**Product:** a front-loading stereo cassette deck for the home

**Who and why**
- For owners of a stack of hi-fi separates who record records, radio and microphones, and play tapes back.
- It sits between other units, so everything is worked from the front.

**Fits with**
- Cassettes to IEC 60094-7: 100.4 x 63.8 x 12 mm, hubs 42.5 mm apart
- Amplifier through phono leads at the rear
- Two microphones and headphones on 6.35 mm plugs
- 230 V, 50 Hz mains

**Size and mass**
- 440 mm wide, like the rest of the stack
- At most 130 mm high, and 280 mm deep without plugs and cord
- At most 4 kg

**Tape handling**
- Tape speed 47.6 mm/s within 1.5%, with no audible waver on a held piano note
- Winds a C60 end to end within 2 minutes
- Stops by itself within 5 seconds of the tape's end, in play and in wind

**Controls**
- Record, rewind, forward, play, pause and stop/eject
- Any key: at most 8 mm of travel and 15 N, in any sensible order
- Door opens at least 25 degrees, without slamming
- Door stays shut while tape runs; running keys are barred while it is open
- No recording on a cassette whose tab is broken out
- Recording level, level display, tape counter, three tape types, noise reduction

**Safety**
- No finger can reach mains parts, even through the open door

**Making it**
- 100,000 a year
- Cost matters a great deal: this is the cheap end of separates
- We are a press, moulding and board-assembly shop. We can't size or oil-fill bearings, and want few moulds with side actions.

## Design

**What the tape asks for**

A C60 side is 30 minutes at 47.6 mm/s, or 86 m. On a hub of 11 mm radius, with tape 0.018 mm thick, that makes some 760 turns and a pack of about 25 mm radius. Winding it in 120 s needs 6.3 turns a second. Playing needs only 0.7 turns a second on an empty hub and 0.3 on a full one. So I need one very steady slow shaft, a reel drive that slips, and a fast reel drive.

**Fitting the well and the keys into 440 x 130**

The cassette stands upright with its tape edge down, 45.9 mm above the table, so its top is at 109.7 and the case can close at 118. Below it there is room for the heads to drop and for a row of keys. I consider putting the keys beside the well. Six at 18.7 mm pitch take 112 mm, and with a 116 mm door that leaves 212 mm. The control fascia (195 mm) and the well of the level dial (49 mm) need 244, so the keys go underneath. There each key also slides straight into the mechanism that it works, on one 4 mm steel rod that is the door's hinge as well.

**Finger power or solenoids**

Light-touch keys with solenoids would be pleasanter. But the heads must rise 4.9 mm and stay up for a whole side. The small solenoid that I need anyway for the automatic stop has a 4 mm stroke and 12 ohms: held on at 12 V it would take 12 W, more than my 10 VA transformer gives. The finger does the lifting instead, and a sprung lock plate catches the barbs of record, rewind, forward and play at 6 mm. Pause latches on its own switch.

The play key's ramp rises at 45 degrees while only the return spring resists, then at 29 degrees from about 3.7 mm of lift, where the pinch roller meets the capstan.

**One motor and a 2 mm capstan**

A slow direct-drive motor would do without a belt, but it costs far more than a governed 2,400 rpm cassette motor. With belt pitch diameters of 10 and 53.3 mm the capstan turns at 450 rpm, and at 2.02 mm diameter it draws π x 2.02 x 7.505 = 47.6 mm/s. A stiffer 3 mm capstan would need a 79 mm wheel on the same pulley. There is no room: the take-up shaft's collar begins 28.3 mm from the capstan's axis, and the flywheel's rim, at 27.2 mm, just clears it. The thin shaft bends little, because its bush ends 8 mm behind the tape's middle: 3.8 N there bends it about 0.004 mm. Whether the tape runs straight on it is to be tested.

The capstan is hardened 420 stainless, ground centreless. The flywheel is die-cast zinc, turned true. The bush is pressed and sintered bronze. I buy it made to order, sized and filled with oil: we can do neither, and a reamer would smear its pores shut. Its bore must allow for what the press fit in the chassis takes off, which has to be tried.

The pinch spring gives about 6.2 N at 8 mm from its pivot and the roller stands at 13 mm, so the tape is nipped with 3.8 N.

**Driving the reels**

For play, a small arm lays an idler between a 16-tooth pinion on the flywheel and a 42-tooth gear on the take-up shaft. That gear turns at 2.9 turns a second, always faster than the reel wants, and a felt clutch takes up the difference. Its spring presses with about 1.9 N, and at some 2 mN m a newton it slips near 4 mN m.

For wind, a second arm swings about the capstan's bush and joins a 20-tooth drive gear to either 20-tooth reel gear. The reel then turns at 7.5 turns a second, and 760 turns take 101 s. A second felt, estimated to slip at 9 mN m, spares the tape at its end.

The take-up spindle drives the counter by a thin belt, and a reed switch in it gives four pulses a turn. On a full reel a turn lasts 3.3 s, so one pulse a turn would trip a 3 s timer in mid-tape. With four, one comes every 0.8 s. When they cease, the solenoid knocks the lock plate aside.

**Keeping the door and keys honest**

With a key held, the displaced lock plate stops the stop slider after 3.45 mm. Its chisel has then freed the key, but the ramp that draws the door latch has not begun to act. A second press runs the full 6.4 mm and ejects. The open door's tails hold the latch plate aside, and its leg blocks the lock plate and so the four running keys. A feeler stands in the record key's way unless it finds the cassette's tab. A spring opens the door against a bought oil damper.

**Structure and processes**

The transport is built on one 1.2 mm galvanised steel plate and screwed to the front panel. A moulded front alone would flex under the keys, so three steel struts tie its top to the floor. Base and cover are 1 mm and 0.8 mm steel, about 2.1 kg together, and are earthed.

At 100,000 a year, hard tooling pays. Progressive and compound dies make the chassis, struts and sliding plates, whose small holes stay at least as wide as the sheet is thick. The front, fascia, door and keys are moulded in ABS, flame-retardant for the front because it carries the mains switch. Gears and arms are acetal, which runs dry on steel, with one large idler in nylon. Most moulds open in two halves; I spend side actions on the door, holder, pinch arm, spindle and pause slider. Pins and rivets are cold headed.

I buy the motor, bushes, heads, roller, counter, belts, damper, solenoid, switches, sockets and transformer. The cast, turned, ground and cold-headed parts and the springs come from outside shops too.

**Order of assembly**

The plates, arms and reels go on the chassis first, then the flywheel. The play idler is slipped in sideways and its pin pushed through a hole in the flywheel's web. The belt is laid on, and the motor follows on its plate. Key board, cassette holder, keys and rod come next, and the door clips on last. The finished transport is screwed to the front, the front to the base, then come struts, main board, knobs and cover. The motor's governor and the head's azimuth are set before the cover goes on.

**Check against the brief**

- **Size and mass:** met. It is 440 mm wide, 118 high over the feet, 247.5 deep from key tips to phono sockets, and 3.4 kg.
- **Cassette, plugs and mains:** met. The hubs stand 42.5 mm apart, the holder is about 101.5 mm wide inside for the 100.4 mm cassette, four phono sockets at the rear serve the amplifier, the jacks take 6.35 mm plugs, and the transformer is for 230 V.
- **Speed:** 47.6 mm/s by calculation once the governor is set; the 1.5% and the waver are to be tested.
- **Wind:** 101 s by calculation, if neither belt nor clutch slips; to be tested.
- **Automatic stop:** the timer is meant to wait 3 s, but isn't in the model yet; to be designed and tested.
- **Key travel:** met, 6.4 mm at most.
- **Key force:** missed in one sequence. I estimate 13 N for play, but 16 N when pause is already latched, because the pinch spring is then pressed sooner, on the steep part of the ramp. Stroke and lift are fixed, so easing the ramp there makes it steeper elsewhere. The place for that is its foot, where only the return spring resists. But the first 2 mm of lift also lay the play idler between its gears, and with a foot of 55 degrees their teeth run into each other. Before release, ramp and play arm must be worked out together, and the new force measured. The model still has the ramp that gives 16 N. The estimates also rely on greased sliders and ramps. The forces of the other keys, and of record pressed with play, have yet to be worked out.
- **Door:** opens 30 degrees, met; its gentleness is to be tested.
- **Interlocks:** met by the geometry for door, running keys and record tab. The open door leaves the lock plate 1.85 mm of travel, and a barb needs 2.5. Pause stays free with the door open. Play, forward and rewind bar one another, so stop must be pressed between them. I must ask the buyer whether play straight to wind is a sensible order; if so, the wind arm and lock plate must change.
- **Level, display, counter, tape types, noise reduction:** all have their controls, but the boards carry no circuits yet; these must be designed, then tested.
- **Mains safety:** a wall in the front panel parts the well from the mains switch; to be tested with a test finger.
- **Cost:** not costed; parts, tooling and assembly must be priced before release.

One more weakness: the brakes come down only when the stop key is let go, so the reels run on a little and may leave about 20 mm of slack tape. This stays open: the brake lever's link to the lock plate must change so that it brakes as soon as the key is freed.

design.py (build123d, millimetres) builds the pieces and their assembly, and ends with product, the parts list, where each made piece names the folder of its shop programs. Its other words: bodies: what moves as one, the first standing still; joins: how the copies of a body hold; joints: a tree, each at 0 in the pose drawn; after: joints that move first; stops: copies that meet at the end of a range; couples: gears, screws, belts and cables; followers: pushed along until they touch; springs: their two ends; cables: drawn only; order: each copy with the way it comes from, and how far; show: about six seconds of the product at work; pushed: stays until it is moved on; in_place: wound, tied or threaded where it sits; yearly: how many are made in a year; spec: the ratings, loads, sizes and flows of such a product. Part 1 of 4:

FILE: design.py
"""Front-loading stereo cassette deck: one motor, belt-driven capstan, geared reels, six sliding keys, automatic stop.

The front faces -x. Pieces of the front and the transport are drawn as seen from behind:
X across (to the user's left), Y up, Z the depth behind the front face.
"""
from math import acos, asin, atan2, cos, degrees, dist, pi, radians, sin, tan

from build123d import *


CUT = Mode.SUBTRACT
DRAFT, RIB_DRAFT = 1, 0.6
PLAY = 0.1  # running play
TIGHT = 0.05  # interference of a shaft in plastic, before its knurl
CRUSH = 0.1  # how far each rib of a push-on knob stands into its stem
PILOT, BOSS_D, CLEAR_3 = 2.3, 6.4, 3.4  # for 2.9 tapping screws and M3
CLINCH_D = 4.2  # hole for an M3 self-clinching standoff or nut

# Case
WIDTH, DEPTH, BOTTOM, TOP = 440, 235, 8, 118
FRONT_D, WALL = 19, 2.5
GROOVE_Z, GROOVE_W, GROOVE_D = 31.3, 2.4, 1
COVER_T, COVER_IN, COVER_LIP = 0.8, 0.7, 12
BASE_T, BASE_Z = 1, 10
BASE_TOP = BASE_Z + BASE_T
COVER_SCREWS = [(x, y) for x in (56, 216) for y in (8.2, WIDTH - 8.2)]  # clear of the bends
FRONT_SCREWS = [(y, 26) for y in (20, 110, 236, 418)]
FOOT_W, FRONT_FOOT_D = 24, 10
FEET, FRONT_FEET = [(187, y) for y in (29, WIDTH - 29)], [(14, y) for y in (19.5, WIDTH - 19.5)]

# Front: (from, to) across and up
GAP, SKIN = 0.5, 2
FASCIA_Y, INSET_Z, LEDGE = (62.4, 257.5), (36.7, 113), 4.5
WELL_Y, DOOR_W = 316.5, 116
PANE_W, PANE_Z = 75, (41.5, 107.5)
POWER_AT, POWER_W, POWER_H, POWER_SCREW = (409.7, 94), 17.5, 23.5, 14
DIAL_AT, DIAL_D, DIAL_WELL, DIAL_TURN, DIAL_RIBS = (31.7, 86.5), 43, 14.5, 60, 72
JACK_Z, JACK_D, JACK_HOLE = 48.5, 10, 11
MIC_Y, PHONES_Y = [DIAL_AT[0] + side * 9 for side in (-1, 1)], 222
SLOT_Y, SLOT_Z, SLOT_D = (72.5, 197.5), 46.8, 1.8
CAP_W, CAP_H, CAP_OUT, STEP = 26, 4.2, 4.5, 4
NOISE_Y, TAPE_Y = 108, 162  # middle of each selector's travel
NOISE_AT, TAPE_AT = NOISE_Y - STEP / 2, TAPE_Y - STEP
METER_Y, METER_ROWS, METER_H, METER_D = (72.5, 164), (83.6, 94.2), 4, 3
LAMP_PITCH, LAMP_W, LAMP_H, LAMP_L, LAMP_X = 10.16, 5, 2, 7, 2
LEVEL_Y, PILOT_Y = [127 - i * LAMP_PITCH for i in range(5)], 155
TICK_BANDS = [(76.5, 80.3), (87.3, 90.5), (97.5, 101.5)]
RECESS_Y, RECESS_Z, RECESS_D = (197.5, 246), (83.5, 96), 2.7
COUNTER_AT, RESET_AT, RESET_W, RESET_H = (227.5, 89.7), (205, 89.3), 7, 5.4
COUNTER_SCREWS, COUNTER_AXLE, REED_TAGS = [(212, 76), (236, 103)], (239, 89.7), [(220, 84), (225, 84)]
FASCIA_PEGS, PEG_D = [(65, 75), (253.5, 75)], 2.4

# Boards
BOARD_T, PIN_HOLE = 1.6, 1
METER_X, METER_BOARD = LAMP_X + LAMP_L, (70, 172, 58, 107)
METER_SCREWS = [(76, 63), (166, 63), (76, 102.5), (166, 102.5)]
MAIN_STAND = 25
MAIN_Z, MAIN_BOARD = BASE_Z + MAIN_STAND, (5, 125, 12, 240)
MAIN_SCREWS = [(x, y) for x in (36, 119) for y in (54, 132, 206)]
JACK_PINS = [(-5, 19), (0, 19), (5, 19)]  # across, behind the board's edge
SELECTOR_PINS = [(i * STEP, x) for x in (4, 7) for i in (-1.5, -0.5, 0.5, 1.5)]
LAMP_PINS = [(-1.27, 0), (1.27, 0)]
SWITCH_PINS = [(i * 2.5, z) for z in (-2.5, 2.5) for i in (-1, 0, 1)]
PLUG_PITCH, PLUGS = 2.5, {"transformer": (112, 232), "record head": (44, 232), "erase head": (106, 172), "key board": (60, 232),
                          "meter board": (20, 76), "level control": (76, 18), "phono sockets": (102, 76), "auto stop": (14, 196)}  # pin 1 on the main board
METER_PADS = [(76, 92 - i * 4.2) for i in range(5)]

# Rear and supply
PHONO_AT, PHONO_PITCH, CORD_AT = (80, 62), 14, (400, 40)
PHONOS = [(i * PHONO_PITCH / 2, k * PHONO_PITCH / 2) for i in (-1, 1) for k in (-1, 1)]
PHONO_SCREWS = [(-17, 0), (17, 0)]
TRANSFORMER_AT, TRANSFORMER_FEET = (180, 330), [(0, -30), (0, 30)]
FUSE_AT, EARTH_AT, TAG_T, LOCK_WASHER_T = (140, 415), (200, 380), 0.3, 0.8
STRUT_Y, STRUT_Z, STRUT_X = (11.5, WELL_Y - 63, WIDTH - 11.5), 104, 28.2  # three struts brace the top of the front to the floor
STRUT_FEET = [(STRUT_X + STRUT_Z - BASE_TOP, y) for y in STRUT_Y]
STUDS = [(TRANSFORMER_AT[0] + x, TRANSFORMER_AT[1] + y) for x, y in TRANSFORMER_FEET] + [FUSE_AT, EARTH_AT] + STRUT_FEET
PRIMARY, SECONDARY = ([(x, y) for y in (-8, 8)] for x in (16, -16))
FUSE_TAGS, MAINS_TAGS = [(10, -15), (10, 15)], [(-4, 0), (4, 0)]
PHONO_TAGS, POT_TAGS = PHONOS[:2] + [(0, 0)] + PHONOS[2:], [(y, deep) for deep in (3, 10) for y in (-5, 0, 5)]


def polar(centre, radius, angle):
    return (centre[0] + radius * cos(radians(angle)), centre[1] + radius * sin(radians(angle)))


def bearing(a, b):
    return degrees(atan2(b[1] - a[1], b[0] - a[0]))


def apex(a, b, from_a, from_b, side):
    """Third corner of a triangle, to the left (+1) or right (-1) of a-b."""
    span = dist(a, b)
    return polar(a, from_a, bearing(a, b) + side * degrees(acos((from_a**2 + span**2 - from_b**2) / (2 * from_a * span))))


# Transport: (across from the well's middle, height), and depths X
# Sliders, ramps, hooks, slots and rivets take lithium grease at assembly (friction 0.15); clutches, brakes, belts and the tape's path stay dry.
# The faces that take the cassette follow IEC 60094-7: hubs 42.5, capstan holes 48, reference holes 28 apart, record tab 41 from the middle.
HUB_Z, CASSETTE_W, TAPE_EDGE, CASSETTE_H, CASSETTE_X, RECORD_TAB = 81, 100.4, 45.9, 63.8, (5.7, 14.3), 41
SUPPLY, TAKE_UP, CAPSTAN = (21.25, HUB_Z), (-21.25, HUB_Z), (-24, HUB_Z - 31)
GUIDE_PINS, SEAT_PINS = [(side * 14, HUB_Z - 28) for side in (-1, 1)], [(side * 32, 104) for side in (-1, 1)]
CHASSIS_T, PLATE_T, BACK_X = 1.2, 1.2, STRUT_X
CHASSIS_X = round(BACK_X - CHASSIS_T)
CHASSIS_SCREWS, BOND_AT = [(side * 63, z) for side in (-1, 1) for z in (40, STRUT_Z)], (54, 94)
RIVET_D, SHOULDER_D = 3, 4
COIL_D, TONGUE_W, TONGUE_L = 4.5, 1.8, 2.2  # coil springs sit on tongues
# Keys
ROD_X, ROD_Z, ROD_D, EAR = 9, 25.5, 4, 59
KEY_PITCH, KEY_TRAVEL, KEY_LATCH, KEY_Z = 18.7, 6.4, 6, (17.3, 31)
KEY_NAMES = ["record", "rewind", "forward", "play", "pause", "stop"]
KEYS, MODES = {name: (2.5 - i) * KEY_PITCH for i, name in enumerate(KEY_NAMES)}, KEY_NAMES[:4]
KEY_HOLLOW = [(WALL, 29.5), (-0.6, 29.4), (-3.2, 22.3), (0.7, 19.4), (WALL, 18.9)]
TAIL, TAIL_Z, TAIL_MID, TAIL_END = 1.5, (23.8, 28.3), 26, 30.4  # half width, height and end of a key's slider
LUG_X, HEEL_X = CHASSIS_X - KEY_TRAVEL, 3.9
PLAY_RAMP = [(21.55, 0), (17.9, 3.7), (15.3, 5.15)]  # depth and lift: 45 degrees, then 29 where the roller bears; 4.9 when latched
SWITCH_Z, SWITCH_OUT, SWITCH_H, SWITCH_TRAVEL, KEY_STAND = 17.3, 12.5, 8.2, 2.5, 5
SWITCH_X = BACK_X - KEY_STAND - BOARD_T - SWITCH_OUT
KEY_BOARD_X, KEY_BOARD = SWITCH_X + SWITCH_OUT, (-53, 24, 12, 23.4)
KEY_BOARD_SCREWS, KEY_SPRING_L = [(i * 2 * KEY_PITCH, 17.7) for i in (0, 1)], KEY_BOARD_X - SWITCH_H - HEEL_X
FEED_PADS, MOTOR_PADS = [(i * 3.6 - 18.2, 18.5) for i in (-1, 0, 1)], [(i * 3.6 + KEY_PITCH, 18.5) for i in (1, 0)]
PAUSE_AT, PAUSE_LATCH, PAUSE_TRAVEL, PAUSE_STEM = (KEYS["pause"], SWITCH_Z), 4, 5.5, 11
PAUSE_SCREWS = [(PAUSE_AT[0] + side * 8, SWITCH_Z) for side in (-1, 1)]
PAUSE_TAGS, SOLENOID_TAGS = [(-2, 0), (2, 0)], [(-3, 3), (3, 3)]
# The lock plate moves to the user's right: so far while a key is held, over a barb, and at most
LOCK_X, HELD, BARB, LOCK_TRAVEL = BACK_X + PLAY, 1.7, 2.5, 3
LOCK_RIVETS = [(-36, 31), (19, 31)]
CHISEL_X, CHISEL_SLOPE, STOP_STROKE = 32.7, tan(radians(30)), 3.45  # the stop slider's point, and how far it goes while a key is held
KEEL_Z = 22.5  # underside of the keel that guides the stop slider in the chassis
SOLENOID, SOLENOID_AXIS, SOLENOID_STROKE = (68, 17.4), BACK_X + 6.3, 4
SOLENOID_T, SOLENOID_COIL = 1, 2  # its tapped frame, and the height of its coil; screws may reach in 1.5
SOLENOID_SCREWS, TRIP_FACE = [(SOLENOID[0] + side * 5, SOLENOID[1]) for side in (-1, 1)], SOLENOID[0] - 12.1
# Door: the latch plate moves to the user's left
DOOR_SWING, HOLDER_IN, HOLDER_OUT, HOLDER_X, LIP_X = 30, CASSETTE_W / 2 + 0.7, CASSETTE_W / 2 + 3, 17.3, 15.6
DOOR_TAIL, DOOR_TAIL_END, DOOR_SPRING = (24, 31.5), 36, (46.8, 49)
HOOK, LATCH_TRAVEL, LATCH_RIVETS = 1.2, 2.3, [(-44, 39.3), (44.5, 39.3)]
LOADED = PLAY - 0.02  # the holder's eyes and the latch's slots are set off by their play, so that the sprung door stands flush
CASSETTE_DROP = 0.9  # it lies low in the holder, and the guide pins lift it as the door shuts
FINS, FIN_X, FIN_OUT = (68, 95), 9, 57.4  # outer faces of the holder's fins, which the door's hooks grip
LEAVES, LEAF_W, LEAF_T, LEAF_HOLE, LEAF_PEGS = [(side * 45.5, 110) for side in (-1, 1)], 6, 0.3, 2.1, [(0, -3), (0, -8.5)]
LEAF_LEGS, LEAF_BENDS, LEAF_R = (12, 26, 4), (13, -35), 3  # each leaf gives 2.4 to the cassette, with 1.1 N
DAMPER_MODULE, SECTOR_TEETH, DAMPER_TEETH, DAMPER_BEARING, DAMPER_FACE = 0.6, 94, 12, 88, 61.2
DAMPER_AT = polar((ROD_X, ROD_Z), DAMPER_MODULE * (SECTOR_TEETH + DAMPER_TEETH) / 2 + 0.15, DAMPER_BEARING)  # depth and height
DAMPER_SCREWS = [(0, side * 8.5) for side in (-1, 1)]
FEELER_PIVOT, FEELER_RIVET, FEELER_DIP, FEELER_SWING = (55, 105), (40.5, 68), 1.2, 6.2
FEELER_LIFT = degrees(FEELER_DIP / (FEELER_PIVOT[0] - RECORD_TAB))  # on a whole tab
# Heads and pinch roller
SLIDE_X, SLIDE_TRAVEL = CHASSIS_X - PLAY - PLATE_T, 5.5
SLIDE_RIVETS, PRELOAD_X = [(0, 52), (0, 100)], (19.5, SLIDE_X - 0.8)  # a spring on the lower rivet keeps the slide on the chassis
HEAD_Z, HEAD_FACE, HEAD_X, HEAD_FOOT, ERASE_AT = 38, 44.9, 15, 0.8, 22
AZIMUTH_SCREW, KICK_PEG = (8.5, HEAD_Z), (-40.15, 46.5)
HEAD_SCREWS = [AZIMUTH_SCREW, (-8.5, HEAD_Z), (ERASE_AT - 6.5, HEAD_Z), (ERASE_AT + 6.5, HEAD_Z)]
RECORD_PINS, ERASE_PINS, HEAD_PIN_X, HEAD_BACK = [-2, 0, 2], [ERASE_AT - 2, ERASE_AT + 2], 12, HEAD_FACE - 11
HEAD_BASE_X, AZIMUTH_L, THREAD_COLLAR = (21, 24.5), 4, 0.8
ROLLER, ROLLER_D, ROLLER_X = (CAPSTAN[0], 38.8), 13, (6.5, 13.5)
PINCH_PIVOT, PINCH_X, HEEL_FRONT, PINCH_HEEL, PINCH_SPRING = (-37, 37), (5, 20.9), 16.8, -45, (37.7, 50.7)  # 6.2 N x 8 / 13 = 3.8 N
TOE, PAUSE_WING = (-23, 25.8), [(10.7, 28.4), (12.4, 28.4), (18, 30.6), (18, 31.9), (13.8, 29.9), (10.7, 29.9)]  # pause draws the roller 1.1 off the capstan
WING_REACH = 6.7  # from the pause slider's middle, over the toe of the pinch arm at rest
# Shafts
SHAFT_D, BUSH_D, BUSH_X = 2, 5.1, (18, 33.3)
PRESSED_D, BUSH_BORE, BUSH_SEAT = SHAFT_D + 0.02, SHAFT_D + 0.05, BUSH_D - 0.05  # the capstan is tight in the flywheel
CAPSTAN_X, AXLE_L, ROLLER_PIN_L = (6, 55.8), 7.5, 11.5
SPINDLE_SEAT, NECK_D = (9, BUSH_X[0] - 0.2), 1.8  # knurled ends of the reel shafts
WHEEL_X, WHEEL_W, IDLER_W, HUB_D, HUB_FLATS, BRAKE_DRUM = 33.6, 4, 3.4, 6, 4.8, 6.8
# Wind gears: the arm swings about the capstan, and lays its large idler on the take-up gear or its small one on the supply gear
MODULE, BACKLASH, TIP_LAND, REEL_TEETH, LARGE_TEETH, SMALL_TEETH = 0.8, 0.2, 0.2, 20, 30, 22
MESH_PLAY, NEUTRAL, OVERTHROW = 0.15, 2, 0.15  # added to each centre distance; how far the idlers are drawn back; more throw, for the play of slider and pivots
TO_LARGE, TO_SMALL, IDLERS_APART = (MODULE * n / 2 + MESH_PLAY for n in (REEL_TEETH + LARGE_TEETH, REEL_TEETH + SMALL_TEETH, LARGE_TEETH + SMALL_TEETH))
LARGE_IDLER = apex(CAPSTAN, TAKE_UP, TO_LARGE, TO_LARGE + NEUTRAL, -1)
SMALL_IDLER = apex(LARGE_IDLER, SUPPLY, IDLERS_APART, TO_SMALL + NEUTRAL, 1)
LARGE_MESHED, SMALL_MESHED = apex(CAPSTAN, TAKE_UP, TO_LARGE, TO_LARGE - OVERTHROW, -1), apex(CAPSTAN, SUPPLY, dist(CAPSTAN, SMALL_IDLER), TO_SMALL - OVERTHROW, 1)
FORWARD_SWING = bearing(CAPSTAN, LARGE_MESHED) - bearing(CAPSTAN, LARGE_IDLER)
REWIND_SWING = bearing(CAPSTAN, SMALL_MESHED) - bearing(CAPSTAN, SMALL_IDLER)
WIND_RANGE, DWELL_X = [REWIND_SWING - 0.15, FORWARD_SWING + 0.15], (TAIL_END + KEY_LATCH - 0.6, TAIL_END + KEY_LATCH + 1)
ARM_X, ARM_POST, POST_L, ARM_SPRING, ARM_SPRING_Z = (30.8, 32.8), (22, 48), 6, (-25, -14), 66
# Play gears: a second arm lays a small idler between the flywheel's pinion and the clutch gear, with the heads up and pause out
PINION_TEETH, CLUTCH_TEETH = 16, 42
TO_PINION, TO_CLUTCH = (MODULE * (SMALL_TEETH + n) / 2 + MESH_PLAY for n in (PINION_TEETH, CLUTCH_TEETH))
PLAY_IDLER, PLAY_MESHED = (apex(CAPSTAN, TAKE_UP, TO_PINION, TO_CLUTCH + back, 1) for back in (NEUTRAL + 0.1, 0.1))
PLAY_SWING = bearing(CAPSTAN, PLAY_IDLER) - bearing(CAPSTAN, PLAY_MESHED)
PLAY_ARM_X, PLAY_RIVETS, PLAY_GEAR_X = (31, 33), [(-43, 63), (-5.5, 17.3)], 42.2
BRAKE_PIVOT, BRAKE_PEG, BRAKE_X, PAD_D, PAD_T = (38.5, 58), (38.5, 31.3), 31, 4, 2
BRAKE_SHOES = [(SUPPLY[0] + BRAKE_DRUM + PAD_T - 0.1, HUB_Z), (TAKE_UP[0], HUB_Z + BRAKE_DRUM + PAD_T - 0.5)]  # the long limb gives 0.5
# Felt clutches: the take-up's slips at 4 mN m, the wind's at 9
FELT_X, FELT_T, FELT_D, FELT_BORE, REEL_POCKET = WHEEL_X + WHEEL_W, 1, 13.5, 8.5, 2.2
CLUTCH_X, CLUTCH_SPRING_X = FELT_X + FELT_T - 0.1, (PLAY_GEAR_X + 0.3, PLAY_GEAR_X + 5.3)  # the spring squeezes the felt
COLLAR_X = CLUTCH_SPRING_X[1]
HUB_GROOVE, WIND_FELT_X, HUB_SHOULDER = (34.4, 35.15), 39.9, 46  # DIN 6799 4
SLIP_SPRING_X = (HUB_GROOVE[0] + 0.7, WIND_FELT_X - 1.3)
FLYWHEEL_X, FLYWHEEL_D, RIM_IN, HUB_END = (47, 55.8), 54.4, 43.4, 51.5
MOTOR, MOTOR_X, MOTOR_SCREW_R = (35, 52), 57, 11
MOTOR_SCREWS = [polar(MOTOR, MOTOR_SCREW_R, a) for a in (0, 120, 240)]
MOTOR_TAGS = [(MOTOR[0] + side * 3, MOTOR[1] - 12) for side in (1, -1)]
PILLARS = [(52, 68), (8, 17), (-58, 74)]
# Belts: depth, and pitch diameters of driver and follower. 2400 rpm x 10 / 53.3 on the capstan gives 47.6 mm/s.
BELT_D, GROOVE_R = 1.5, 0.8
MAIN_BELT, COUNTER_BELT = (51.4, 10, 53.3), (22, 11.5, 11.5)
PULLEY_X, PULLEY_D, PULLEY_BORE = (48.4, 54.4), 11.6, SHAFT_D + 0.02
# Springs that lie in windows of the chassis, by the body that they move: seat on the chassis, way to the other seat, depth
COIL_L, SPRING_COLLARS = 12, [DOOR_SPRING, (KEYS["stop"], SWITCH_Z)]
WINDOWS = {"heads": ((0, 72), -90, CHASSIS_X), "lock": ((20.8, SOLENOID[1]), 0, BACK_X), "brake": ((57, 84), 180, BACK_X),
           "latch": ((-47.5, 51), 180, BACK_X), "play arm": ((-50, 73), 0, BACK_X), "feeler": ((25.5, 93), 0, CHASSIS_X)}
# Coil springs: wire, outside, active coils, free length, fitted length
SPRINGS = {
    "door": (0.45, 6.5, 10, 27, CHASSIS_X - HOLDER_X),
    "key": (0.35, 5.6, 3, 12, KEY_SPRING_L),
    "return": (0.3, COIL_D, 7, 19, COIL_L),  # 1.1 N: head slide, lock plate, brake
    "latch": (0.35, COIL_D, 7, 19, COIL_L),  # 2.1 N
    "light": (0.25, 4.2, 14, 20, COIL_L),  # 0.3 N: play arm, feeler
    "preload": (0.35, 5.6, 3, 11.5, PRELOAD_X[1] - PRELOAD_X[0]),
    "pinch": (0.5, 4.2, 9, 17, PINCH_SPRING[1] - PINCH_SPRING[0]),
    "wind": (0.35, COIL_D, 8, 15, ARM_SPRING[1] - ARM_SPRING[0]),
    "drag": (0.3, 6.5, 3, 11, WHEEL_X + REEL_POCKET - BACK_X),
    "clutch": (0.35, 4, 4, 7.5, CLUTCH_SPRING_X[1] - CLUTCH_SPRING_X[0]),
    "slip": (0.5, 8, 3, 10, SLIP_SPRING_X[1] - SLIP_SPRING_X[0]),
    "azimuth": (0.45, 3.6, 3, 5.5, AZIMUTH_L),
}


# Features. Each adds to, or cuts from, the piece that is being built; draft narrows it from z0 to z1.
def pad(sketch, z0, z1, draft=0, mode=Mode.ADD):
    solids = [Solid.extrude_taper(f, (0, 0, abs(z1 - z0)), draft) if draft else Solid.extrude(f, (0, 0, abs(z1 - z0))) for f in sketch.faces()]
    add([(s if z1 > z0 else s.mirror(Plane.XY)).moved(Pos(0, 0, z0)) for s in solids], mode=mode)


def block(x0, x1, y0, y1, z0, z1, draft=0, r=0, mode=Mode.ADD):
    with BuildSketch() as s:
        with Locations(((x0 + x1) / 2, (y0 + y1) / 2)):
            RectangleRounded(abs(x1 - x0), abs(y1 - y0), r) if r else Rectangle(abs(x1 - x0), abs(y1 - y0))
    pad(s.sketch, z0, z1, draft, mode)


def blocks(places, w, h, z0, z1, draft=0, r=0, mode=Mode.ADD):
    with BuildSketch() as s:
        with Locations(*places):
            RectangleRounded(w, h, r) if r else Rectangle(w, h)
    pad(s.sketch, z0, z1, draft, mode)


def discs(d, z0, z1, places=((0, 0),), draft=0, mode=Mode.ADD):
    with BuildSketch() as s:
        with Locations(*places):
            Circle(d / 2)
    pad(s.sketch, z0, z1, draft, mode)


def outline(*points, mode=Mode.ADD):
    """A polygon in the sketch that is being built."""
    turn = sum(a[0] * b[1] - a[1] * b[0] for a, b in zip(points, points[1:] + points[:1]))
    Polygon(*(points if turn > 0 else points[::-1]), align=None, mode=mode)


def profile(plane, points, start, end, mode=Mode.ADD):
    with BuildSketch(plane.offset(start)) as s:
        outline(*points)
    extrude(s.sketch, amount=end - start, mode=mode)


def revolved(*points, mode=Mode.ADD):
    """(radius, z) about the Z axis; a third figure rounds the corner."""
    with BuildSketch(Plane.XZ) as s:
        outline(*[p[:2] for p in points])
        for r, z, radius in (p for p in points if len(p) == 3):
            fillet(vertices().sort_by_distance((r, z))[0], radius)
    revolve(s.sketch, Axis.Z, mode=mode)

def belt_groove(pitch_d, z):
    with BuildSketch(Plane.XZ) as s:
        centre = (pitch_d - BELT_D) / 2 + GROOVE_R
        SlotArc(Edge.make_line((centre, z), (centre + 2, z)), 2 * GROOVE_R)
    revolve(s.sketch, Axis.Z, mode=CUT)

def bosses(places, z0, z1, d=BOSS_D):
    discs(d, z0, z1, places, RIB_DRAFT)
    discs(PILOT, z1, z0, places, 0.5, CUT)


def flange(start, out, up, length, height, t):
    """A square bend of radius t and its leg, from a point on the inner face, along out x up."""
    with BuildSketch(Plane(start, out, Vector(out).cross(Vector(up)))) as s:
        with Locations((0, t)):
            Circle(2 * t)
            Circle(t, mode=CUT)
            Rectangle(2 * t, 2 * t, align=(Align.MIN, Align.MAX), mode=Mode.INTERSECT)
        outline((t, t), (2 * t, t), (2 * t, height), (t, height))
    extrude(s.sketch, amount=length)


def link(*points, width):
    """Straight between two points, an arc through three."""
    SlotArc(Edge.make_line(*points) if len(points) == 2 else Edge.make_three_point_arc(*points), width)


def strip(start, way, length, width, z0, z1, mode=Mode.ADD):
    with BuildSketch() as s:
        with Locations(Location(start, way)):
            Rectangle(length, width, align=(Align.MIN, Align.CENTER))
    pad(s.sketch, z0, z1, mode=mode)


def slots(ends, width, z0, z1, mode=CUT):
    with BuildSketch() as s:
        for points in ends:
            link(*points, width=width)
    pad(s.sketch, z0, z1, mode=mode)


def spring_window(seat, way, z0, z1, room=0):
    strip(seat, way, COIL_L + 0.5 + room, COIL_D + 0.5 + room, z0, z1, CUT)
    strip(seat, way, TONGUE_L, TONGUE_W, z0, z1)


def spring_shoulder(seat, way, z0, z1):
    strip(seat, way + 180, 2.5, COIL_D + 0.5, z0, z1)
    strip(seat, way, TONGUE_L, TONGUE_W, z0, z0 + PLATE_T)


def moving_seat(body):
    seat, way, _ = WINDOWS[body]
    return polar(seat, COIL_L, way), way + 180


def swung(point, angle, pivot=CAPSTAN):
    return polar(pivot, dist(pivot, point), bearing(pivot, point) + angle)


def crush_ribs(stem, z0, z1, angles=(0, 90, 180, 270), at=(0, 0)):
    discs(0.8, z0, z1, [polar(at, stem / 2 + 0.4 - CRUSH, a) for a in angles])


def teeth(count, z0, z1, module=MODULE, only=None):
    """Involute teeth of 20 degrees, pointed so that they drop into mesh; one lies along X."""
    pitch = module * count / 2
    base, root, tip = pitch * cos(radians(20)), pitch - 1.25 * module, pitch + module

    def flank(r, side):
        lean = acos(min(base / r, 1))
        half = pi / 2 / count - BACKLASH / 4 / pitch + tan(radians(20)) - radians(20) - tan(lean) + lean
        return polar((0, 0), r, side * degrees(half if r < tip else TIP_LAND / 2 / tip))

    with BuildSketch() as tooth:
        with BuildLine():
            for side in (-1, 1):
                ThreePointArc(flank(max(base, root), side), flank(pitch + 0.1, side), flank(tip, side))
                Line(flank(max(base, root), side), flank(root - 0.2, side))
            for r in (root - 0.2, tip):
                Line(flank(r, -1), flank(r, 1))
        make_face()
    with BuildSketch() as wheel:
        Circle(root)
        with PolarLocations(0, only or count, angular_range=360 * (only or count) / count):
            add(tooth.sketch)
    pad(wheel.sketch, z0, z1)


def shifted(places, origin):
    return [(origin[0] + a, origin[1] + b) for a, b in places]


def in_well(places):
    return shifted(places, (WELL_Y, 0))


def lamp_places(ys):
    return [(y, z) for z in METER_ROWS for y in ys]


SIDE = Plane.ZY  # sketches in (depth, height); its normal is -X
DAMPER_PLACE = SIDE.offset(-DAMPER_FACE).location * Pos(*DAMPER_AT)


# Case
def make_cover():
    """Earthed through its four screws, whose seats are left bare of paint."""
    low, wide = BASE_Z - COVER_T, WIDTH - 2 * COVER_IN
    high = TOP - COVER_IN - low
    with BuildPart() as cover:
        with BuildSketch(Plane.YZ.offset(FRONT_D)):
            with Locations((WIDTH / 2, low + high / 2)):
                RectangleRounded(wide, high, 2 * COVER_T)
                RectangleRounded(wide - 2 * COVER_T, high - 2 * COVER_T, COVER_T, mode=CUT)
            with Locations((WIDTH / 2, low)):
                Rectangle(wide - 2 * COVER_LIP, 4 * COVER_T, mode=CUT)
        extrude(amount=DEPTH - FRONT_D)
        discs(CLEAR_3, low, BASE_Z, COVER_SCREWS, mode=CUT)
    return cover.part


def make_base():
    """Floor, rear wall and flanges in one pressing."""
    t, side = BASE_T, COVER_IN + COVER_T + 0.2 + 2 * BASE_T
    front, rear, roof = FRONT_D + 2 * t, DEPTH - 0.5 - 2 * t, TOP - COVER_IN - COVER_T - 0.2 - 2 * t
    with BuildPart() as base:
        block(front, rear, side, WIDTH - side, BASE_Z, BASE_TOP)
        flange((rear, WIDTH - side, BASE_TOP), (1, 0, 0), (0, 0, 1), WIDTH - 2 * side, roof - BASE_TOP, t)
        flange((rear + t, WIDTH - side, roof), (0, 0, 1), (-1, 0, 0), WIDTH - 2 * side, 9, t)
        flange((rear - 3, side, BASE_TOP), (0, -1, 0), (0, 0, 1), rear - front - 6, 12, t)
        flange((front + 3, WIDTH - side, BASE_TOP), (0, 1, 0), (0, 0, 1), rear - front - 6, 12, t)
        for y0, y1 in ((10, 244), (406, 430)):  # the transport stands between them
            flange((front, y0, BASE_TOP), (-1, 0, 0), (0, 0, 1), y1 - y0, 20, t)
        discs(PILOT + t, BASE_TOP, BASE_TOP + t, FEET)  # drawn collars
        discs(PILOT, BASE_Z, BASE_TOP + t, FEET, mode=CUT)
        discs(CLINCH_D, BASE_Z, BASE_TOP, MAIN_SCREWS + COVER_SCREWS, mode=CUT)
        discs(3, BASE_Z, BASE_TOP, STUDS, mode=CUT)
        with BuildSketch(Plane.YZ.offset(FRONT_D)):
            with Locations(*FRONT_SCREWS):
                Circle(CLEAR_3 / 2)
        extrude(amount=t, mode=CUT)
        with BuildSketch(Plane.YZ.offset(rear + t)):
            with Locations(CORD_AT):  # for a strain relief bushing, 12 x 10.8
                Circle(6)
                Rectangle(12, 10.8, mode=Mode.INTERSECT)
            with Locations(*shifted(PHONOS, PHONO_AT)):
                Circle(5.5)
            with Locations(*shifted(PHONO_SCREWS, PHONO_AT)):
                Circle(CLEAR_3 / 2)
        extrude(amount=t, mode=CUT)
    return base.part


def make_strut():
    """Both ends are alike, so that it serves on either side."""
    t, rise, half, web = BASE_T, STRUT_Z - BASE_TOP, 6, -5
    with BuildPart() as strut:
        ends = [(2 * t, rise + half), (2 * t, rise - half), (2 * t + 3, rise - half - 5), (rise - half - 5, 2 * t + 3), (rise - half, 2 * t), (rise + half, 2 * t)]
        profile(Plane.XZ, ends + [(rise + half, 7), (7, rise + half)], -web, t - web)
        flange((2 * t, web, rise + half), (-1, 0, 0), (0, 1, 0), 2 * half, 10, t)
        flange((rise - half, web, 2 * t), (0, 0, -1), (0, 1, 0), 2 * half, 10, t)
        discs(CLEAR_3, 0, t, [(rise, 0)], mode=CUT)
        with Locations((0, 0, rise)):
            Cylinder(CLEAR_3 / 2, 2 * t, rotation=(0, 90, 0), mode=CUT)
    return strut.part


def make_foot():
    with BuildPart() as foot:
        blocks([(0, 0)], FOOT_W, FOOT_W, BASE_Z, 0, 2, 3)
        blocks([(0, 0)], FOOT_W - 6, FOOT_W - 6, 0, BASE_Z - WALL, 2, 1.5, CUT)
        discs(CLEAR_3, 0, BASE_Z, mode=CUT)
    return foot.part


def make_front_panel():
    (f0, f1), (z0, z1) = FASCIA_Y, INSET_Z
    door0, door1, keys = WELL_Y - DOOR_W / 2 - GAP, WELL_Y + DOOR_W / 2 + GAP, 3 * KEY_PITCH + 0.2
    chassis = in_well(CHASSIS_SCREWS)
    with BuildPart() as panel:
        block(0, WIDTH, BOTTOM, TOP, FRONT_D, 0, RIB_DRAFT, 1.5)
        fillet(panel.faces().sort_by(Axis.Z)[0].edges(), 0.6)
        block(WALL, WIDTH - WALL, BOTTOM + WALL, TOP - WALL, FRONT_D, WALL, RIB_DRAFT, 1, CUT)
        profile(SIDE, [(0, GROOVE_Z - GROOVE_W / 2), (GROOVE_D, GROOVE_Z), (0, GROOVE_Z + GROOVE_W / 2)], -WIDTH, 0, CUT)
        # Rebate for the fascia
        block(f0 - GAP - 2, door0, z0 - GAP - 2, TOP - 1.5, WALL, LEDGE)
        block(f0 - GAP, door0, z0 - GAP, z1 + GAP, 0, SKIN, mode=CUT)
        block(f0 + 3.5, f1 - 7.7, z0 + 3.5, z1 - 3.5, SKIN, LEDGE, r=1, mode=CUT)
        discs(7, SKIN, LEDGE, FASCIA_PEGS[:1])  # a slot and a hole take its pegs
        slots([shifted([(-0.4, 0), (0.4, 0)], FASCIA_PEGS[0])], PEG_D + 0.1, SKIN, LEDGE)
        discs(PEG_D + 0.1, SKIN, LEDGE, FASCIA_PEGS[1:], mode=CUT)
        # Openings
        block(door0, door1, z0 - 0.7, z1 + GAP, 0, WALL, mode=CUT)
        block(WELL_Y - keys, WELL_Y + keys, 15.8, GROOVE_Z, 0, WALL, mode=CUT)
        blocks([POWER_AT], POWER_W + 2 * GAP, POWER_H + 2 * GAP, 0, WALL, mode=CUT)
        discs(JACK_HOLE, 0, WALL, [(y, JACK_Z) for y in MIC_Y], mode=CUT)
        # Well of the dial; its floor takes a potentiometer's M7 bush and tab
        discs(DIAL_D + 6, WALL, DIAL_WELL + SKIN, [DIAL_AT], DRAFT)
        discs(DIAL_D + 1.8, 0, DIAL_WELL, [DIAL_AT], DRAFT, CUT)
        discs(7.3, DIAL_WELL, FRONT_D, [DIAL_AT], mode=CUT)
        discs(3, DIAL_WELL, FRONT_D, shifted([(7.8, 0)], DIAL_AT), mode=CUT)
        # Bosses, and fingers under the cover
        bosses(FRONT_SCREWS + shifted([(-POWER_SCREW, 0), (POWER_SCREW, 0)], POWER_AT), WALL, FRONT_D)
        bosses(chassis[:2], LEDGE, CHASSIS_X)
        bosses(chassis[2:], WALL, CHASSIS_X)
        bosses([(y, STRUT_Z) for y in STRUT_Y[::2]], WALL, STRUT_X)
        for y in (50, 150, 230, 390):
            block(y - 0.8, y + 0.8, z1 - 1.5, TOP - COVER_IN - COVER_T + 0.1, WALL, FRONT_D + 5, 0.5)
        block(WELL_Y + 69, WELL_Y + 70.8, 22, TOP - 1.8, WALL, CHASSIS_X, RIB_DRAFT)  # keeps fingers in the well from the mains switch
    return panel.part


def make_fascia():
    slot = (*SLOT_Y, SLOT_Z - CAP_H / 2 - 0.4, SLOT_Z + CAP_H / 2 + 0.4, SLOT_D)
    meters = [(*METER_Y, z - METER_H / 2, z + METER_H / 2, METER_D) for z in METER_ROWS]
    with BuildPart() as fascia:
        block(*FASCIA_Y, *INSET_Z, 0, SKIN, r=0.5)
        for y0, y1, z0, z1, deep in (slot, *meters, (*RECESS_Y, *RECESS_Z, RECESS_D)):
            block(y0 - 1.6, y1 + 1.6, z0 - 1.6, z1 + 1.6, SKIN, deep + 1.6, DRAFT)
            block(y0, y1, z0, z1, 0, deep, DRAFT, mode=CUT)
        blocks(lamp_places(LEVEL_Y + [PILOT_Y]), LAMP_W + 0.3, LAMP_H + 0.3, 0, METER_X, mode=CUT)
        blocks([COUNTER_AT], 16, 6, 0, METER_X, mode=CUT)
        blocks([RESET_AT], RESET_W + 0.6, RESET_H + 0.6, 0, METER_X, mode=CUT)
        blocks([(TAPE_Y, SLOT_Z), (NOISE_Y, SLOT_Z)], 2 * STEP + 3.4, 3.2, 0, METER_X, mode=CUT)
        discs(JACK_HOLE, 0, SKIN, [(PHONES_Y, JACK_Z)], mode=CUT)
        for z0, z1 in TICK_BANDS:
            blocks([(LEVEL_Y[0] - i * LAMP_PITCH / 2, (z0 + z1) / 2) for i in range(9)], 0.5, z1 - z0, 0, 0.2, mode=CUT)
        bosses(METER_SCREWS + COUNTER_SCREWS, SKIN, METER_X, 5.8)
        discs(PEG_D, SKIN, LEDGE, FASCIA_PEGS)
    return fascia.part


def make_dial():
    """The index points along +X. The hub takes a 6 mm D shaft."""
    r, face, rib0, rib1 = DIAL_D / 2, -0.8, 15.3, 19.3
    with BuildPart() as dial:
        discs(DIAL_D, 7, face, draft=DRAFT)
        fillet(dial.faces().sort_by(Axis.Z)[0].edges(), 0.6)
        discs(DIAL_D - 3.6, 7, 1.5, draft=DRAFT, mode=CUT)
        discs(9.6, 1.5, 7, draft=DRAFT)
        with BuildSketch(mode=Mode.PRIVATE) as seat:
            Circle(3)
            with Locations((-4.5, 0)):
                Rectangle(6, 6, mode=CUT)
        pad(seat.sketch, 1.5, 7, mode=CUT)
        crush_ribs(6, 1.5, 6.5, (-60, 0, 60))
        crush_ribs(3, 1.5, 6.5, (180,))
        with BuildSketch(mode=Mode.PRIVATE) as grip:
            with PolarLocations((rib0 + rib1) / 2, DIAL_RIBS):
                Rectangle(rib1 - rib0, 0.7)
            outline((5, -0.5), (r - 1, -0.5), (r - 1, 0.5), (5, 0.5))
        pad(grip.sketch, face, face + 0.4, mode=CUT)
    return dial.part


def make_power_button():
    with BuildPart() as button:
        blocks([(0, 0)], POWER_W, POWER_H, 8, 0, DRAFT, 0.6)
        blocks([(0, 0)], POWER_W - 3.2, POWER_H - 3.2, 8, SKIN, DRAFT, mode=CUT)
        blocks([(0, 0)], POWER_W, 0.6, 0, 0.4, mode=CUT)
        blocks([(0, 0)], 6.2, 6.2, SKIN, 8, DRAFT)  # socket for the switch's 3.3 mm stem
        blocks([(0, 0)], 3.3, 3.3, SKIN, 8, mode=CUT)
        crush_ribs(3.3, SKIN, 7.5)
    return button.part


def make_selector_cap():
    rear, floor = SLOT_D - 0.3, 1.5 - CAP_OUT
    with BuildPart() as cap:
        blocks([(0, 0)], CAP_W, CAP_H, rear, -CAP_OUT, DRAFT, 0.4)
        blocks([(0, 0)], 0.6, CAP_H, -CAP_OUT, 0.4 - CAP_OUT, mode=CUT)
        blocks([(-7, 0), (7, 0)], 9.6, 2, rear, floor, DRAFT, mode=CUT)
        blocks([(0, 0)], 2, 2, rear, floor, mode=CUT)
        crush_ribs(2, floor, rear - 0.5)
    return cap.part


# Door
def make_door(blank=False):
    z0, z1 = INSET_Z
    hook = [(SKIN, 0.1), (FIN_X + PLAY, 0.1), (FIN_X + PLAY, -0.4), (FIN_X + 1.6, 0.4), (FIN_X + 1.6, 1.3), (SKIN, 1.5)]
    pegs, leaf = [p for at in LEAVES for p in shifted(LEAF_PEGS, at)], SKIN + LEAF_T
    with BuildPart() as door:
        profile(SIDE, [(0, z0), (SKIN, z0 + 1), (SKIN, z1), (0, z1)], -DOOR_W / 2, DOOR_W / 2)  # the bevel clears the sill
        block(-PANE_W / 2, PANE_W / 2, *PANE_Z, 0, SKIN, r=0.5, mode=CUT)
        discs(2, SKIN, leaf + (0.6 * 1.6**2 if blank else 0), pegs)  # staked over the cassette springs
        if not blank:
            discs(3.2, leaf, leaf + 0.6, pegs)
        for side, (s, top) in zip((-1, 1), LEAVES):  # ramps that lead the cassette in, and hooks that let go for setting the head
            profile(SIDE, [(SKIN, top + 0.2), (SKIN + 1.4, top + 0.2), (SKIN, z1 - 0.2)], s - 1, s + 1)
            edges = sorted((side * (HOLDER_OUT + 0.2), side * FIN_OUT))
            for z, out in zip(FINS, (-1, 1)):
                with BuildPart():
                    profile(SIDE, [(x, z + out * rise) for x, rise in hook], *edges)
                    block(-edges[1], -edges[0], 0, TOP, SKIN, 2 * FIN_X, RIB_DRAFT, mode=Mode.INTERSECT)
    return door.part


def make_window():
    top = PANE_Z[1] + 3
    with BuildPart() as window:
        block(-PANE_W / 2 - 3, PANE_W / 2 + 3, PANE_Z[0] - 3, top, SKIN, SKIN + 1.5, r=2)
        profile(SIDE, [(SKIN + 1.05, top), (SKIN + 1.5, top), (SKIN + 1.5, top - 3)], -PANE_W, PANE_W, CUT)  # leads the cassette past
        block(-PANE_W / 2 + 0.15, PANE_W / 2 - 0.15, PANE_Z[0] + 0.15, PANE_Z[1] - 0.15, SKIN, 1.5, r=0.5)
    return window.part


def leaf_line():
    points, way = [(LEAF_T / 2, 0)], -90
    for leg, bend in zip(LEAF_LEGS, (0, *LEAF_BENDS)):
        way += bend
        points.append(polar(points[-1], leg, way))
    return FilletPolyline(*points, radius=LEAF_R)


def make_cassette_spring():
    """Presses the cassette on the shoulders of the guide pins and on the seat pins."""
    with BuildPart() as leaf:
        with BuildSketch(SIDE):
            with BuildLine():
                leaf_line()
            trace(line_width=LEAF_T)
        extrude(amount=LEAF_W / 2, both=True)
        discs(LEAF_HOLE, 0, LEAF_T, LEAF_PEGS, mode=CUT)
    return leaf.part


def make_holder():
    """Carries the cassette and turns on the key rod. Both tails are latched and are its stops; its sector drives the damper."""
    lean, ledge, high, hub, step = tan(radians(RIB_DRAFT)), TAPE_EDGE - CASSETTE_DROP, 100, ROD_D / 2 + 1.5, 360 / SECTOR_TEETH
    low, (under, over), back = ledge - 2, DOOR_TAIL, CHASSIS_X - 0.7
    cheek = [(SKIN, low), (11, low), (14, 36), (14, 27), (ROD_X + 1, ROD_Z + hub - 0.2), (ROD_X, ROD_Z - hub), (14, ROD_Z - hub), (18, under),
             (DOOR_TAIL_END, under), (DOOR_TAIL_END, over), (back, over), (back, 50), (HOLDER_X, 62), (HOLDER_X, high), (SKIN, high)]
    with BuildPart(mode=Mode.PRIVATE) as sector:
        teeth(SECTOR_TEETH, 0, 3, DAMPER_MODULE, 11)
        discs(DAMPER_MODULE * SECTOR_TEETH - 5, 0, 3, mode=CUT)
        profile(Plane.XY, [(0, 0), polar((0, 0), 40, -step / 2), polar((0, 0), 40, 10.5 * step)], 0, 3, Mode.INTERSECT)
    with BuildPart() as holder:
        with BuildSketch(SIDE):
            outline(*cheek)
            with Locations((ROD_X, ROD_Z)):
                Circle(hub)
            with Locations(polar((ROD_X, ROD_Z), LOADED, 235)):
                Circle(ROD_D / 2 + PLAY, mode=CUT)
        extrude(amount=-DOOR_W / 2)
        inner = [(HOLDER_IN + (abs(z - LIP_X) - LIP_X) * lean, z) for z in (0, LIP_X, DOOR_TAIL_END)]
        profile(Plane.XZ, inner + [(HOLDER_OUT, DOOR_TAIL_END), (HOLDER_OUT, 0)], -TOP, 0, Mode.INTERSECT)
        block(48.2, HOLDER_IN + 1, low, high, LIP_X, HOLDER_X)
        profile(SIDE, [(LIP_X, 63), (HOLDER_X, 63), (HOLDER_X, high), (LIP_X, high)], -48.2, -43)
        block(43, 45, high - 10, high, HOLDER_X, HOLDER_X + 0.5)
        block(0, 45, high - 10, high, HOLDER_X + 0.5, HOLDER_X + 2.5)  # stands back for the cassette's thick part
        block(45, HOLDER_IN + 1, high - 7, high, HOLDER_X, HOLDER_X + 2.5)
        profile(SIDE, [(LIP_X, high), (LIP_X, high - 9), (HOLDER_X + 1.2, high)], LIP_X * lean - HOLDER_IN, 0, CUT)  # lead-in
        block(45, HOLDER_IN + 1, low, ledge, LIP_X, 4, DRAFT)
        for z in (FINS[0], FINS[1] - 2):
            block(HOLDER_IN + 1, FIN_OUT, z, z + 2, SKIN, FIN_X)
        mirror(about=Plane.YZ)
        profile(SIDE, [(back, over), (back, 50), (HOLDER_X, 62), (24, 46)], HOLDER_IN - 1, HOLDER_OUT, CUT)  # clears the latch spring
        add(SIDE.offset(-HOLDER_OUT - 3) * Pos(ROD_X, ROD_Z) * Rot(0, 0, DAMPER_BEARING - 9 * step) * sector.part)
        block(43, 49, DOOR_SPRING[1] - 4, DOOR_SPRING[1] + 4, LIP_X, HOLDER_X)
        discs(4, HOLDER_X, HOLDER_X + 2, [DOOR_SPRING], 10)
    return holder.part


# Keys
def make_key():
    (low, high), half = KEY_Z, KEY_PITCH / 2 - 0.2
    with BuildPart() as key:
        profile(SIDE, [(WALL, high), (-1.7, high - 0.1), (-5, 21.7), (0, 18), (WALL, low)], -half, half)
        block(-half, half, 0, 2 * high, WALL, -6, DRAFT, mode=Mode.INTERSECT)
        with BuildPart(mode=CUT):  # hollow, with two ribs that centre the slider
            profile(SIDE, KEY_HOLLOW, -half, half)
            block(1.5 - half, half - 1.5, 0, 2 * high, WALL, -6, DRAFT, mode=Mode.INTERSECT)
            blocks([(side * (TAIL + 0.7), high / 2) for side in (-1, 1)], 1.3, high, -6, -0.5, mode=CUT)
        blocks([(0, ROD_Z)], KEY_PITCH, ROD_D + 0.5, ROD_X - ROD_D / 2 - KEY_TRAVEL - 0.3, WALL, mode=CUT)  # clears the rod
    return key.part

# Sliders run on the rod and in the chassis
def blade(end=TAIL_END, top=()):
    (under, over), strap = TAIL_Z, 21.9
    with BuildSketch(SIDE) as s:
        outline(*KEY_HOLLOW, (HEEL_X, KEY_HOLLOW[-1][1]), (HEEL_X, strap), (13, strap), (15, under), (end, under), (end, over), *top, (13, over), (10, 29.3))
        with BuildSketch(mode=CUT):
            link((ROD_X - KEY_TRAVEL - 0.2, ROD_Z), (ROD_X - PLAY + 0.02, ROD_Z), width=ROD_D + 2 * PLAY)
    extrude(s.sketch, amount=TAIL, both=True)


def heel(x, top):
    """Takes the key's spring, and presses its switch."""
    block(-3, 3, SWITCH_Z - 3, top, x - 1.2, x)
    blocks([(0, SWITCH_Z)], 2 * TAIL, 2 * TAIL, x, x + SWITCH_X + SWITCH_TRAVEL - 0.05 - KEY_TRAVEL - HEEL_X)


def barb():
    """Its neck holds the lock plate aside. The catch leans by 8 degrees, which eases the solenoid's work."""
    catch, neck, crest = LOCK_X + PLATE_T - KEY_LATCH, HELD + PLAY, BARB + PLAY
    edge = [(0, LOCK_X - 0.2), (crest, catch + 0.45), (crest, catch + 0.3), (crest - 0.15, catch + 0.1), (neck, catch), (neck, LUG_X), (0, LUG_X)]
    profile(Plane.XZ, [(-TAIL - out, x) for out, x in edge], -TAIL_MID, -TAIL_Z[0])


def make_key_slider():
    """Its fin is the stop; on the record key the feeler stands in its way."""
    over = TAIL_Z[1]
    with BuildPart() as slider:
        blade(top=[(LUG_X, over), (LUG_X, over + 3.2), (LUG_X - 3, over + 3.2), (LUG_X - 6, over)])
        heel(HEEL_X, 21.9)
        barb()
    return slider.part


def make_play_slider():
    """Its ramp lifts the heads. Its end enters the notch of the wind arm, so that play and wind bar each other."""
    ramp = [(x, TAIL_Z[1] + lift) for x, lift in PLAY_RAMP]
    with BuildPart() as slider:
        blade(top=[*ramp, (ramp[-1][0] - 1.7, TAIL_Z[1])])
        chamfer(slider.faces().sort_by(Axis.Z)[-1].edges().filter_by(Axis.Y), 0.5)
        block(TAIL, 2 * TAIL, *TAIL_Z, LUG_X - 4, LUG_X)
        heel(HEEL_X, 21.9)
        barb()
    return slider.part


def make_pause_slider():
    """Sits on the stem of its push-push switch. Its wing presses the pinch arm's toe down, and its end wedges the play arm out."""
    mouth = PAUSE_STEM + 4
    with BuildPart() as slider:
        blade()
        with BuildSketch(SIDE):
            outline(*PAUSE_WING)
        extrude(amount=-WING_REACH, taper=RIB_DRAFT)
        profile(SIDE, [*PAUSE_WING[3:], (PAUSE_WING[0][0], 28), (PAUSE_WING[2][0], 28)], -TAIL, TAIL)
        block(-TAIL, TAIL, SWITCH_Z, 22.5, PAUSE_STEM - 1.5, 13)
        blocks([(0, SWITCH_Z)], 6, 6, PAUSE_STEM - 1.5, mouth)
        blocks([(0, SWITCH_Z)], 3.3, 3.3, PAUSE_STEM, mouth, mode=CUT)
        crush_ribs(3.3, PAUSE_STEM, mouth - 0.5, at=(0, SWITCH_Z))
    return slider.part


def make_stop_slider():
    """With a key held, its chisel meets the lock plate's tooth and frees the key, and the plate stops its shoulder at half stroke.
    With none held, chisel and shoulder pass, and the ramp above them draws the door's latch. Its keel takes the chisel's side thrust."""
    (under, over), thin, land = TAIL_Z, 0.95, 0.3
    with BuildPart() as slider:
        blade(LOCK_X - 0.3)
        profile(Plane.XZ, [(TAIL, LOCK_X - KEY_TRAVEL + 3 * PLAY), (thin - TAIL, LOCK_X - STOP_STROKE), (thin - TAIL, LOCK_X), (TAIL, LOCK_X)], -over, -TAIL_MID, CUT)
        profile(Plane.XZ, [(-TAIL, CHASSIS_X), (-TAIL, CHISEL_X - (2 * TAIL - land) / CHISEL_SLOPE), (TAIL - 1, CHISEL_X - (1 - land) / CHISEL_SLOPE),
                           (TAIL - land, CHISEL_X - 0.5), (TAIL, CHISEL_X - 0.5), (TAIL, CHASSIS_X)], -TAIL_MID, -under)
        block(TAIL, TAIL + 2.6, under, TAIL_MID, LUG_X - 4, LOCK_X - STOP_STROKE)
        block(TAIL, 2 * TAIL, under, over, LUG_X - 4, LUG_X)
        block(-TAIL, TAIL, KEEL_Z, under, CHASSIS_X - KEY_SPRING_L, LOCK_X - 0.3)
        heel(CHASSIS_X - KEY_SPRING_L, under)
    return slider.part


CLIP_AT, CLIP_GROOVE = EAR + CHASSIS_T + PLAY, 0.7  # DIN 6799 3.2
ROD_END = CLIP_AT + CLIP_GROOVE + 2


def make_key_rod():
    with BuildPart() as rod:
        discs(ROD_D, -ROD_END, ROD_END)
        chamfer(rod.edges().filter_by(GeomType.CIRCLE), 0.3)
        for side in (-1, 1):
            revolved(*[(r, side * z) for r, z in ((1.6, CLIP_AT), (3, CLIP_AT), (3, CLIP_AT + CLIP_GROOVE), (1.6, CLIP_AT + CLIP_GROOVE))], mode=CUT)
    return rod.part


def make_lock_plate():
    """A key's barb cams it aside and is caught behind its tooth. The stop key moves it further by its pointed tooth, the solenoid by its tab."""
    t, rear, stop, last = PLATE_T, LOCK_X + PLATE_T, KEYS["stop"] + TAIL, KEYS["record"] - TAIL - PLAY
    low, high, root, point = SOLENOID[1] - 4.6, SOLENOID[1] + 4.6, 26.6, CHISEL_X + 0.3
    end, finger, tab = stop + 4.65, stop + LOCK_TRAVEL + PLAY, TRIP_FACE - 2 * t
    with BuildPart() as plate:
        profile(Plane.XY, [(end, 35), (end, TAIL_MID), (finger, TAIL_MID), (finger, TAIL_Z[0]), (-39.5, TAIL_Z[0]), (-39.5, root), (-26, root), (-22, TAIL_Z[0]), (33, TAIL_Z[0]),
                           (33, high), (18.2, high), (18.2, low), (tab, low), (tab, high), (last, high), (last, 35)], LOCK_X, rear)
        for name in KEY_NAMES[1:5]:
            block(KEYS[name] - TAIL - PLAY, KEYS[name] + TAIL + LOCK_TRAVEL + 0.2, TAIL_Z[0], TAIL_Z[1] + 0.4, LOCK_X, rear, mode=CUT)
        block(KEYS["play"], 4.5, TAIL_Z[0], 25, LOCK_X, rear, mode=CUT)  # clears the play arm
        slots([((x + PLAY, z), (x + LOCK_TRAVEL - PLAY, z)) for x, z in LOCK_RIVETS], SHOULDER_D + 2 * PLAY, LOCK_X, rear)
        blocks([(BRAKE_PEG[0] - LOCK_TRAVEL / 2, BRAKE_PEG[1])], LOCK_TRAVEL + 3.2, 3.8, LOCK_X, rear, mode=CUT)
        spring_window(*moving_seat("lock"), LOCK_X, rear)
        flange((tab, high, rear), (1, 0, 0), (0, 0, 1), high - low, 8, t)
        flange((-32, root, rear), (0, -1, 0), (0, 0, 1), 6.2, point + 7 - rear, t)
        tooth = [(0.35, 7), (0.35, 0.2), (0.55, 0), (0.85, 0), (0.85 + 4 * CHISEL_SLOPE, 4), (8, 4), (8, 7)]
        profile(Plane.XZ, [(stop + s, point + x) for s, x in tooth], t - root, 2 * t - root)
    return plate.part


def make_latch_plate():
    """Its hooks hold both tails of the holder. The tails of the open door keep it aside, and its leg then bars the lock plate and so the keys."""
    leg, under, (low, high), rear = KEYS["stop"] - TAIL + 1, DOOR_TAIL[1] + 0.02, (35.4, 43.4), LOCK_X + PLATE_T
    left, right, bar = HOLDER_OUT - HOOK, -HOLDER_IN - HOOK, leg + 4.8 - HOOK
    with BuildPart() as plate:
        profile(Plane.XY, [(leg, TAIL_MID + 0.3), (bar, TAIL_MID + 0.3), (bar, low), (48.4, low), (48.4, 45.5), (left, 45.5), (left, under), (56, under), (56, 50),
                           (43, 50), (43, high), (-45, high), (-45, 55.5), (-62, 55.5), (-62, 46.5), (right, 46.5), (right, under), (leg, under)], LOCK_X, rear)
        slots([((x - PLAY / 2, z + LOADED), (x - LATCH_TRAVEL + PLAY / 2, z + LOADED)) for x, z in LATCH_RIVETS], SHOULDER_D + 2 * PLAY, LOCK_X, rear)
        spring_window(*moving_seat("latch"), LOCK_X, rear)
    return plate.part


def make_feeler():
    """Its nose dips into the recess of a cassette without a tab, and its foot then bars the record key. A tab lifts the nose, and swings the foot clear."""
    rear, top, middle, foot = SLIDE_X + PLATE_T, TAPE_EDGE + CASSETTE_H + 0.2, sum(CASSETTE_X) / 2, TAIL_Z[1] + 0.4
    slot, side = [swung(FEELER_RIVET, turn, FEELER_PIVOT) for turn in (0.15, FEELER_SWING - 0.15)], RECORD_TAB + 1.4
    with BuildPart() as feeler:
        with BuildSketch(Plane.XY.offset(SLIDE_X)):
            outline((side + 1, top + 1.6), (side + 5, top + 1.6), (55, 108), (55, 101.5), (48, 100), (43, 90), (43, 56), (42.2, 52), (42.2, 34.5), (47.5, 32.5), (47.5, foot),
                    (42, foot), (39.5, 35), (38.5, 52), (38.5, 97), (side + 1, 102))
            link(*slot, width=8.5)
            with Locations(FEELER_PIVOT):
                Circle(4)
        extrude(amount=PLATE_T)
        spring_shoulder(*moving_seat("feeler"), SLIDE_X, rear)
        block(43, 47.5, foot, foot + 3, SLIDE_X, LUG_X + 0.4, RIB_DRAFT)
        block(40, 41.6, 36, 62, SLIDE_X, SLIDE_X - 2)  # ribs
        block(40.5, 42.1, 74, 97, SLIDE_X, SLIDE_X - 2)
        with BuildPart():
            profile(SIDE, [(rear, top), (middle + 2.4, top + 0.2), (middle, top - 0.2 - FEELER_DIP), (middle - 3.3, top + 0.6), (middle - 3.3, top + 1.4), (rear, top + 1.7)], -side - 5, 2.8 - side)
            profile(SIDE, [(rear, top), (middle + 2.4, top), (middle + 2.4, top + 0.2), (rear, top + 0.4)], -side, 0, CUT)  # draft behind the nose
            block(side - 2.8, side + 5, 0, TOP, rear, 0, RIB_DRAFT, mode=Mode.INTERSECT)
            profile(Plane.XZ, [(side - 0.2, 0), (side, middle + 3), (side + 5, SLIDE_X), (side + 5, 0)], -TOP, 0, CUT)
        slots([slot], SHOULDER_D + 2 * PLAY, 0, rear)
        discs(SHOULDER_D + PLAY, SLIDE_X, rear, [FEELER_PIVOT], mode=CUT)
    return feeler.part
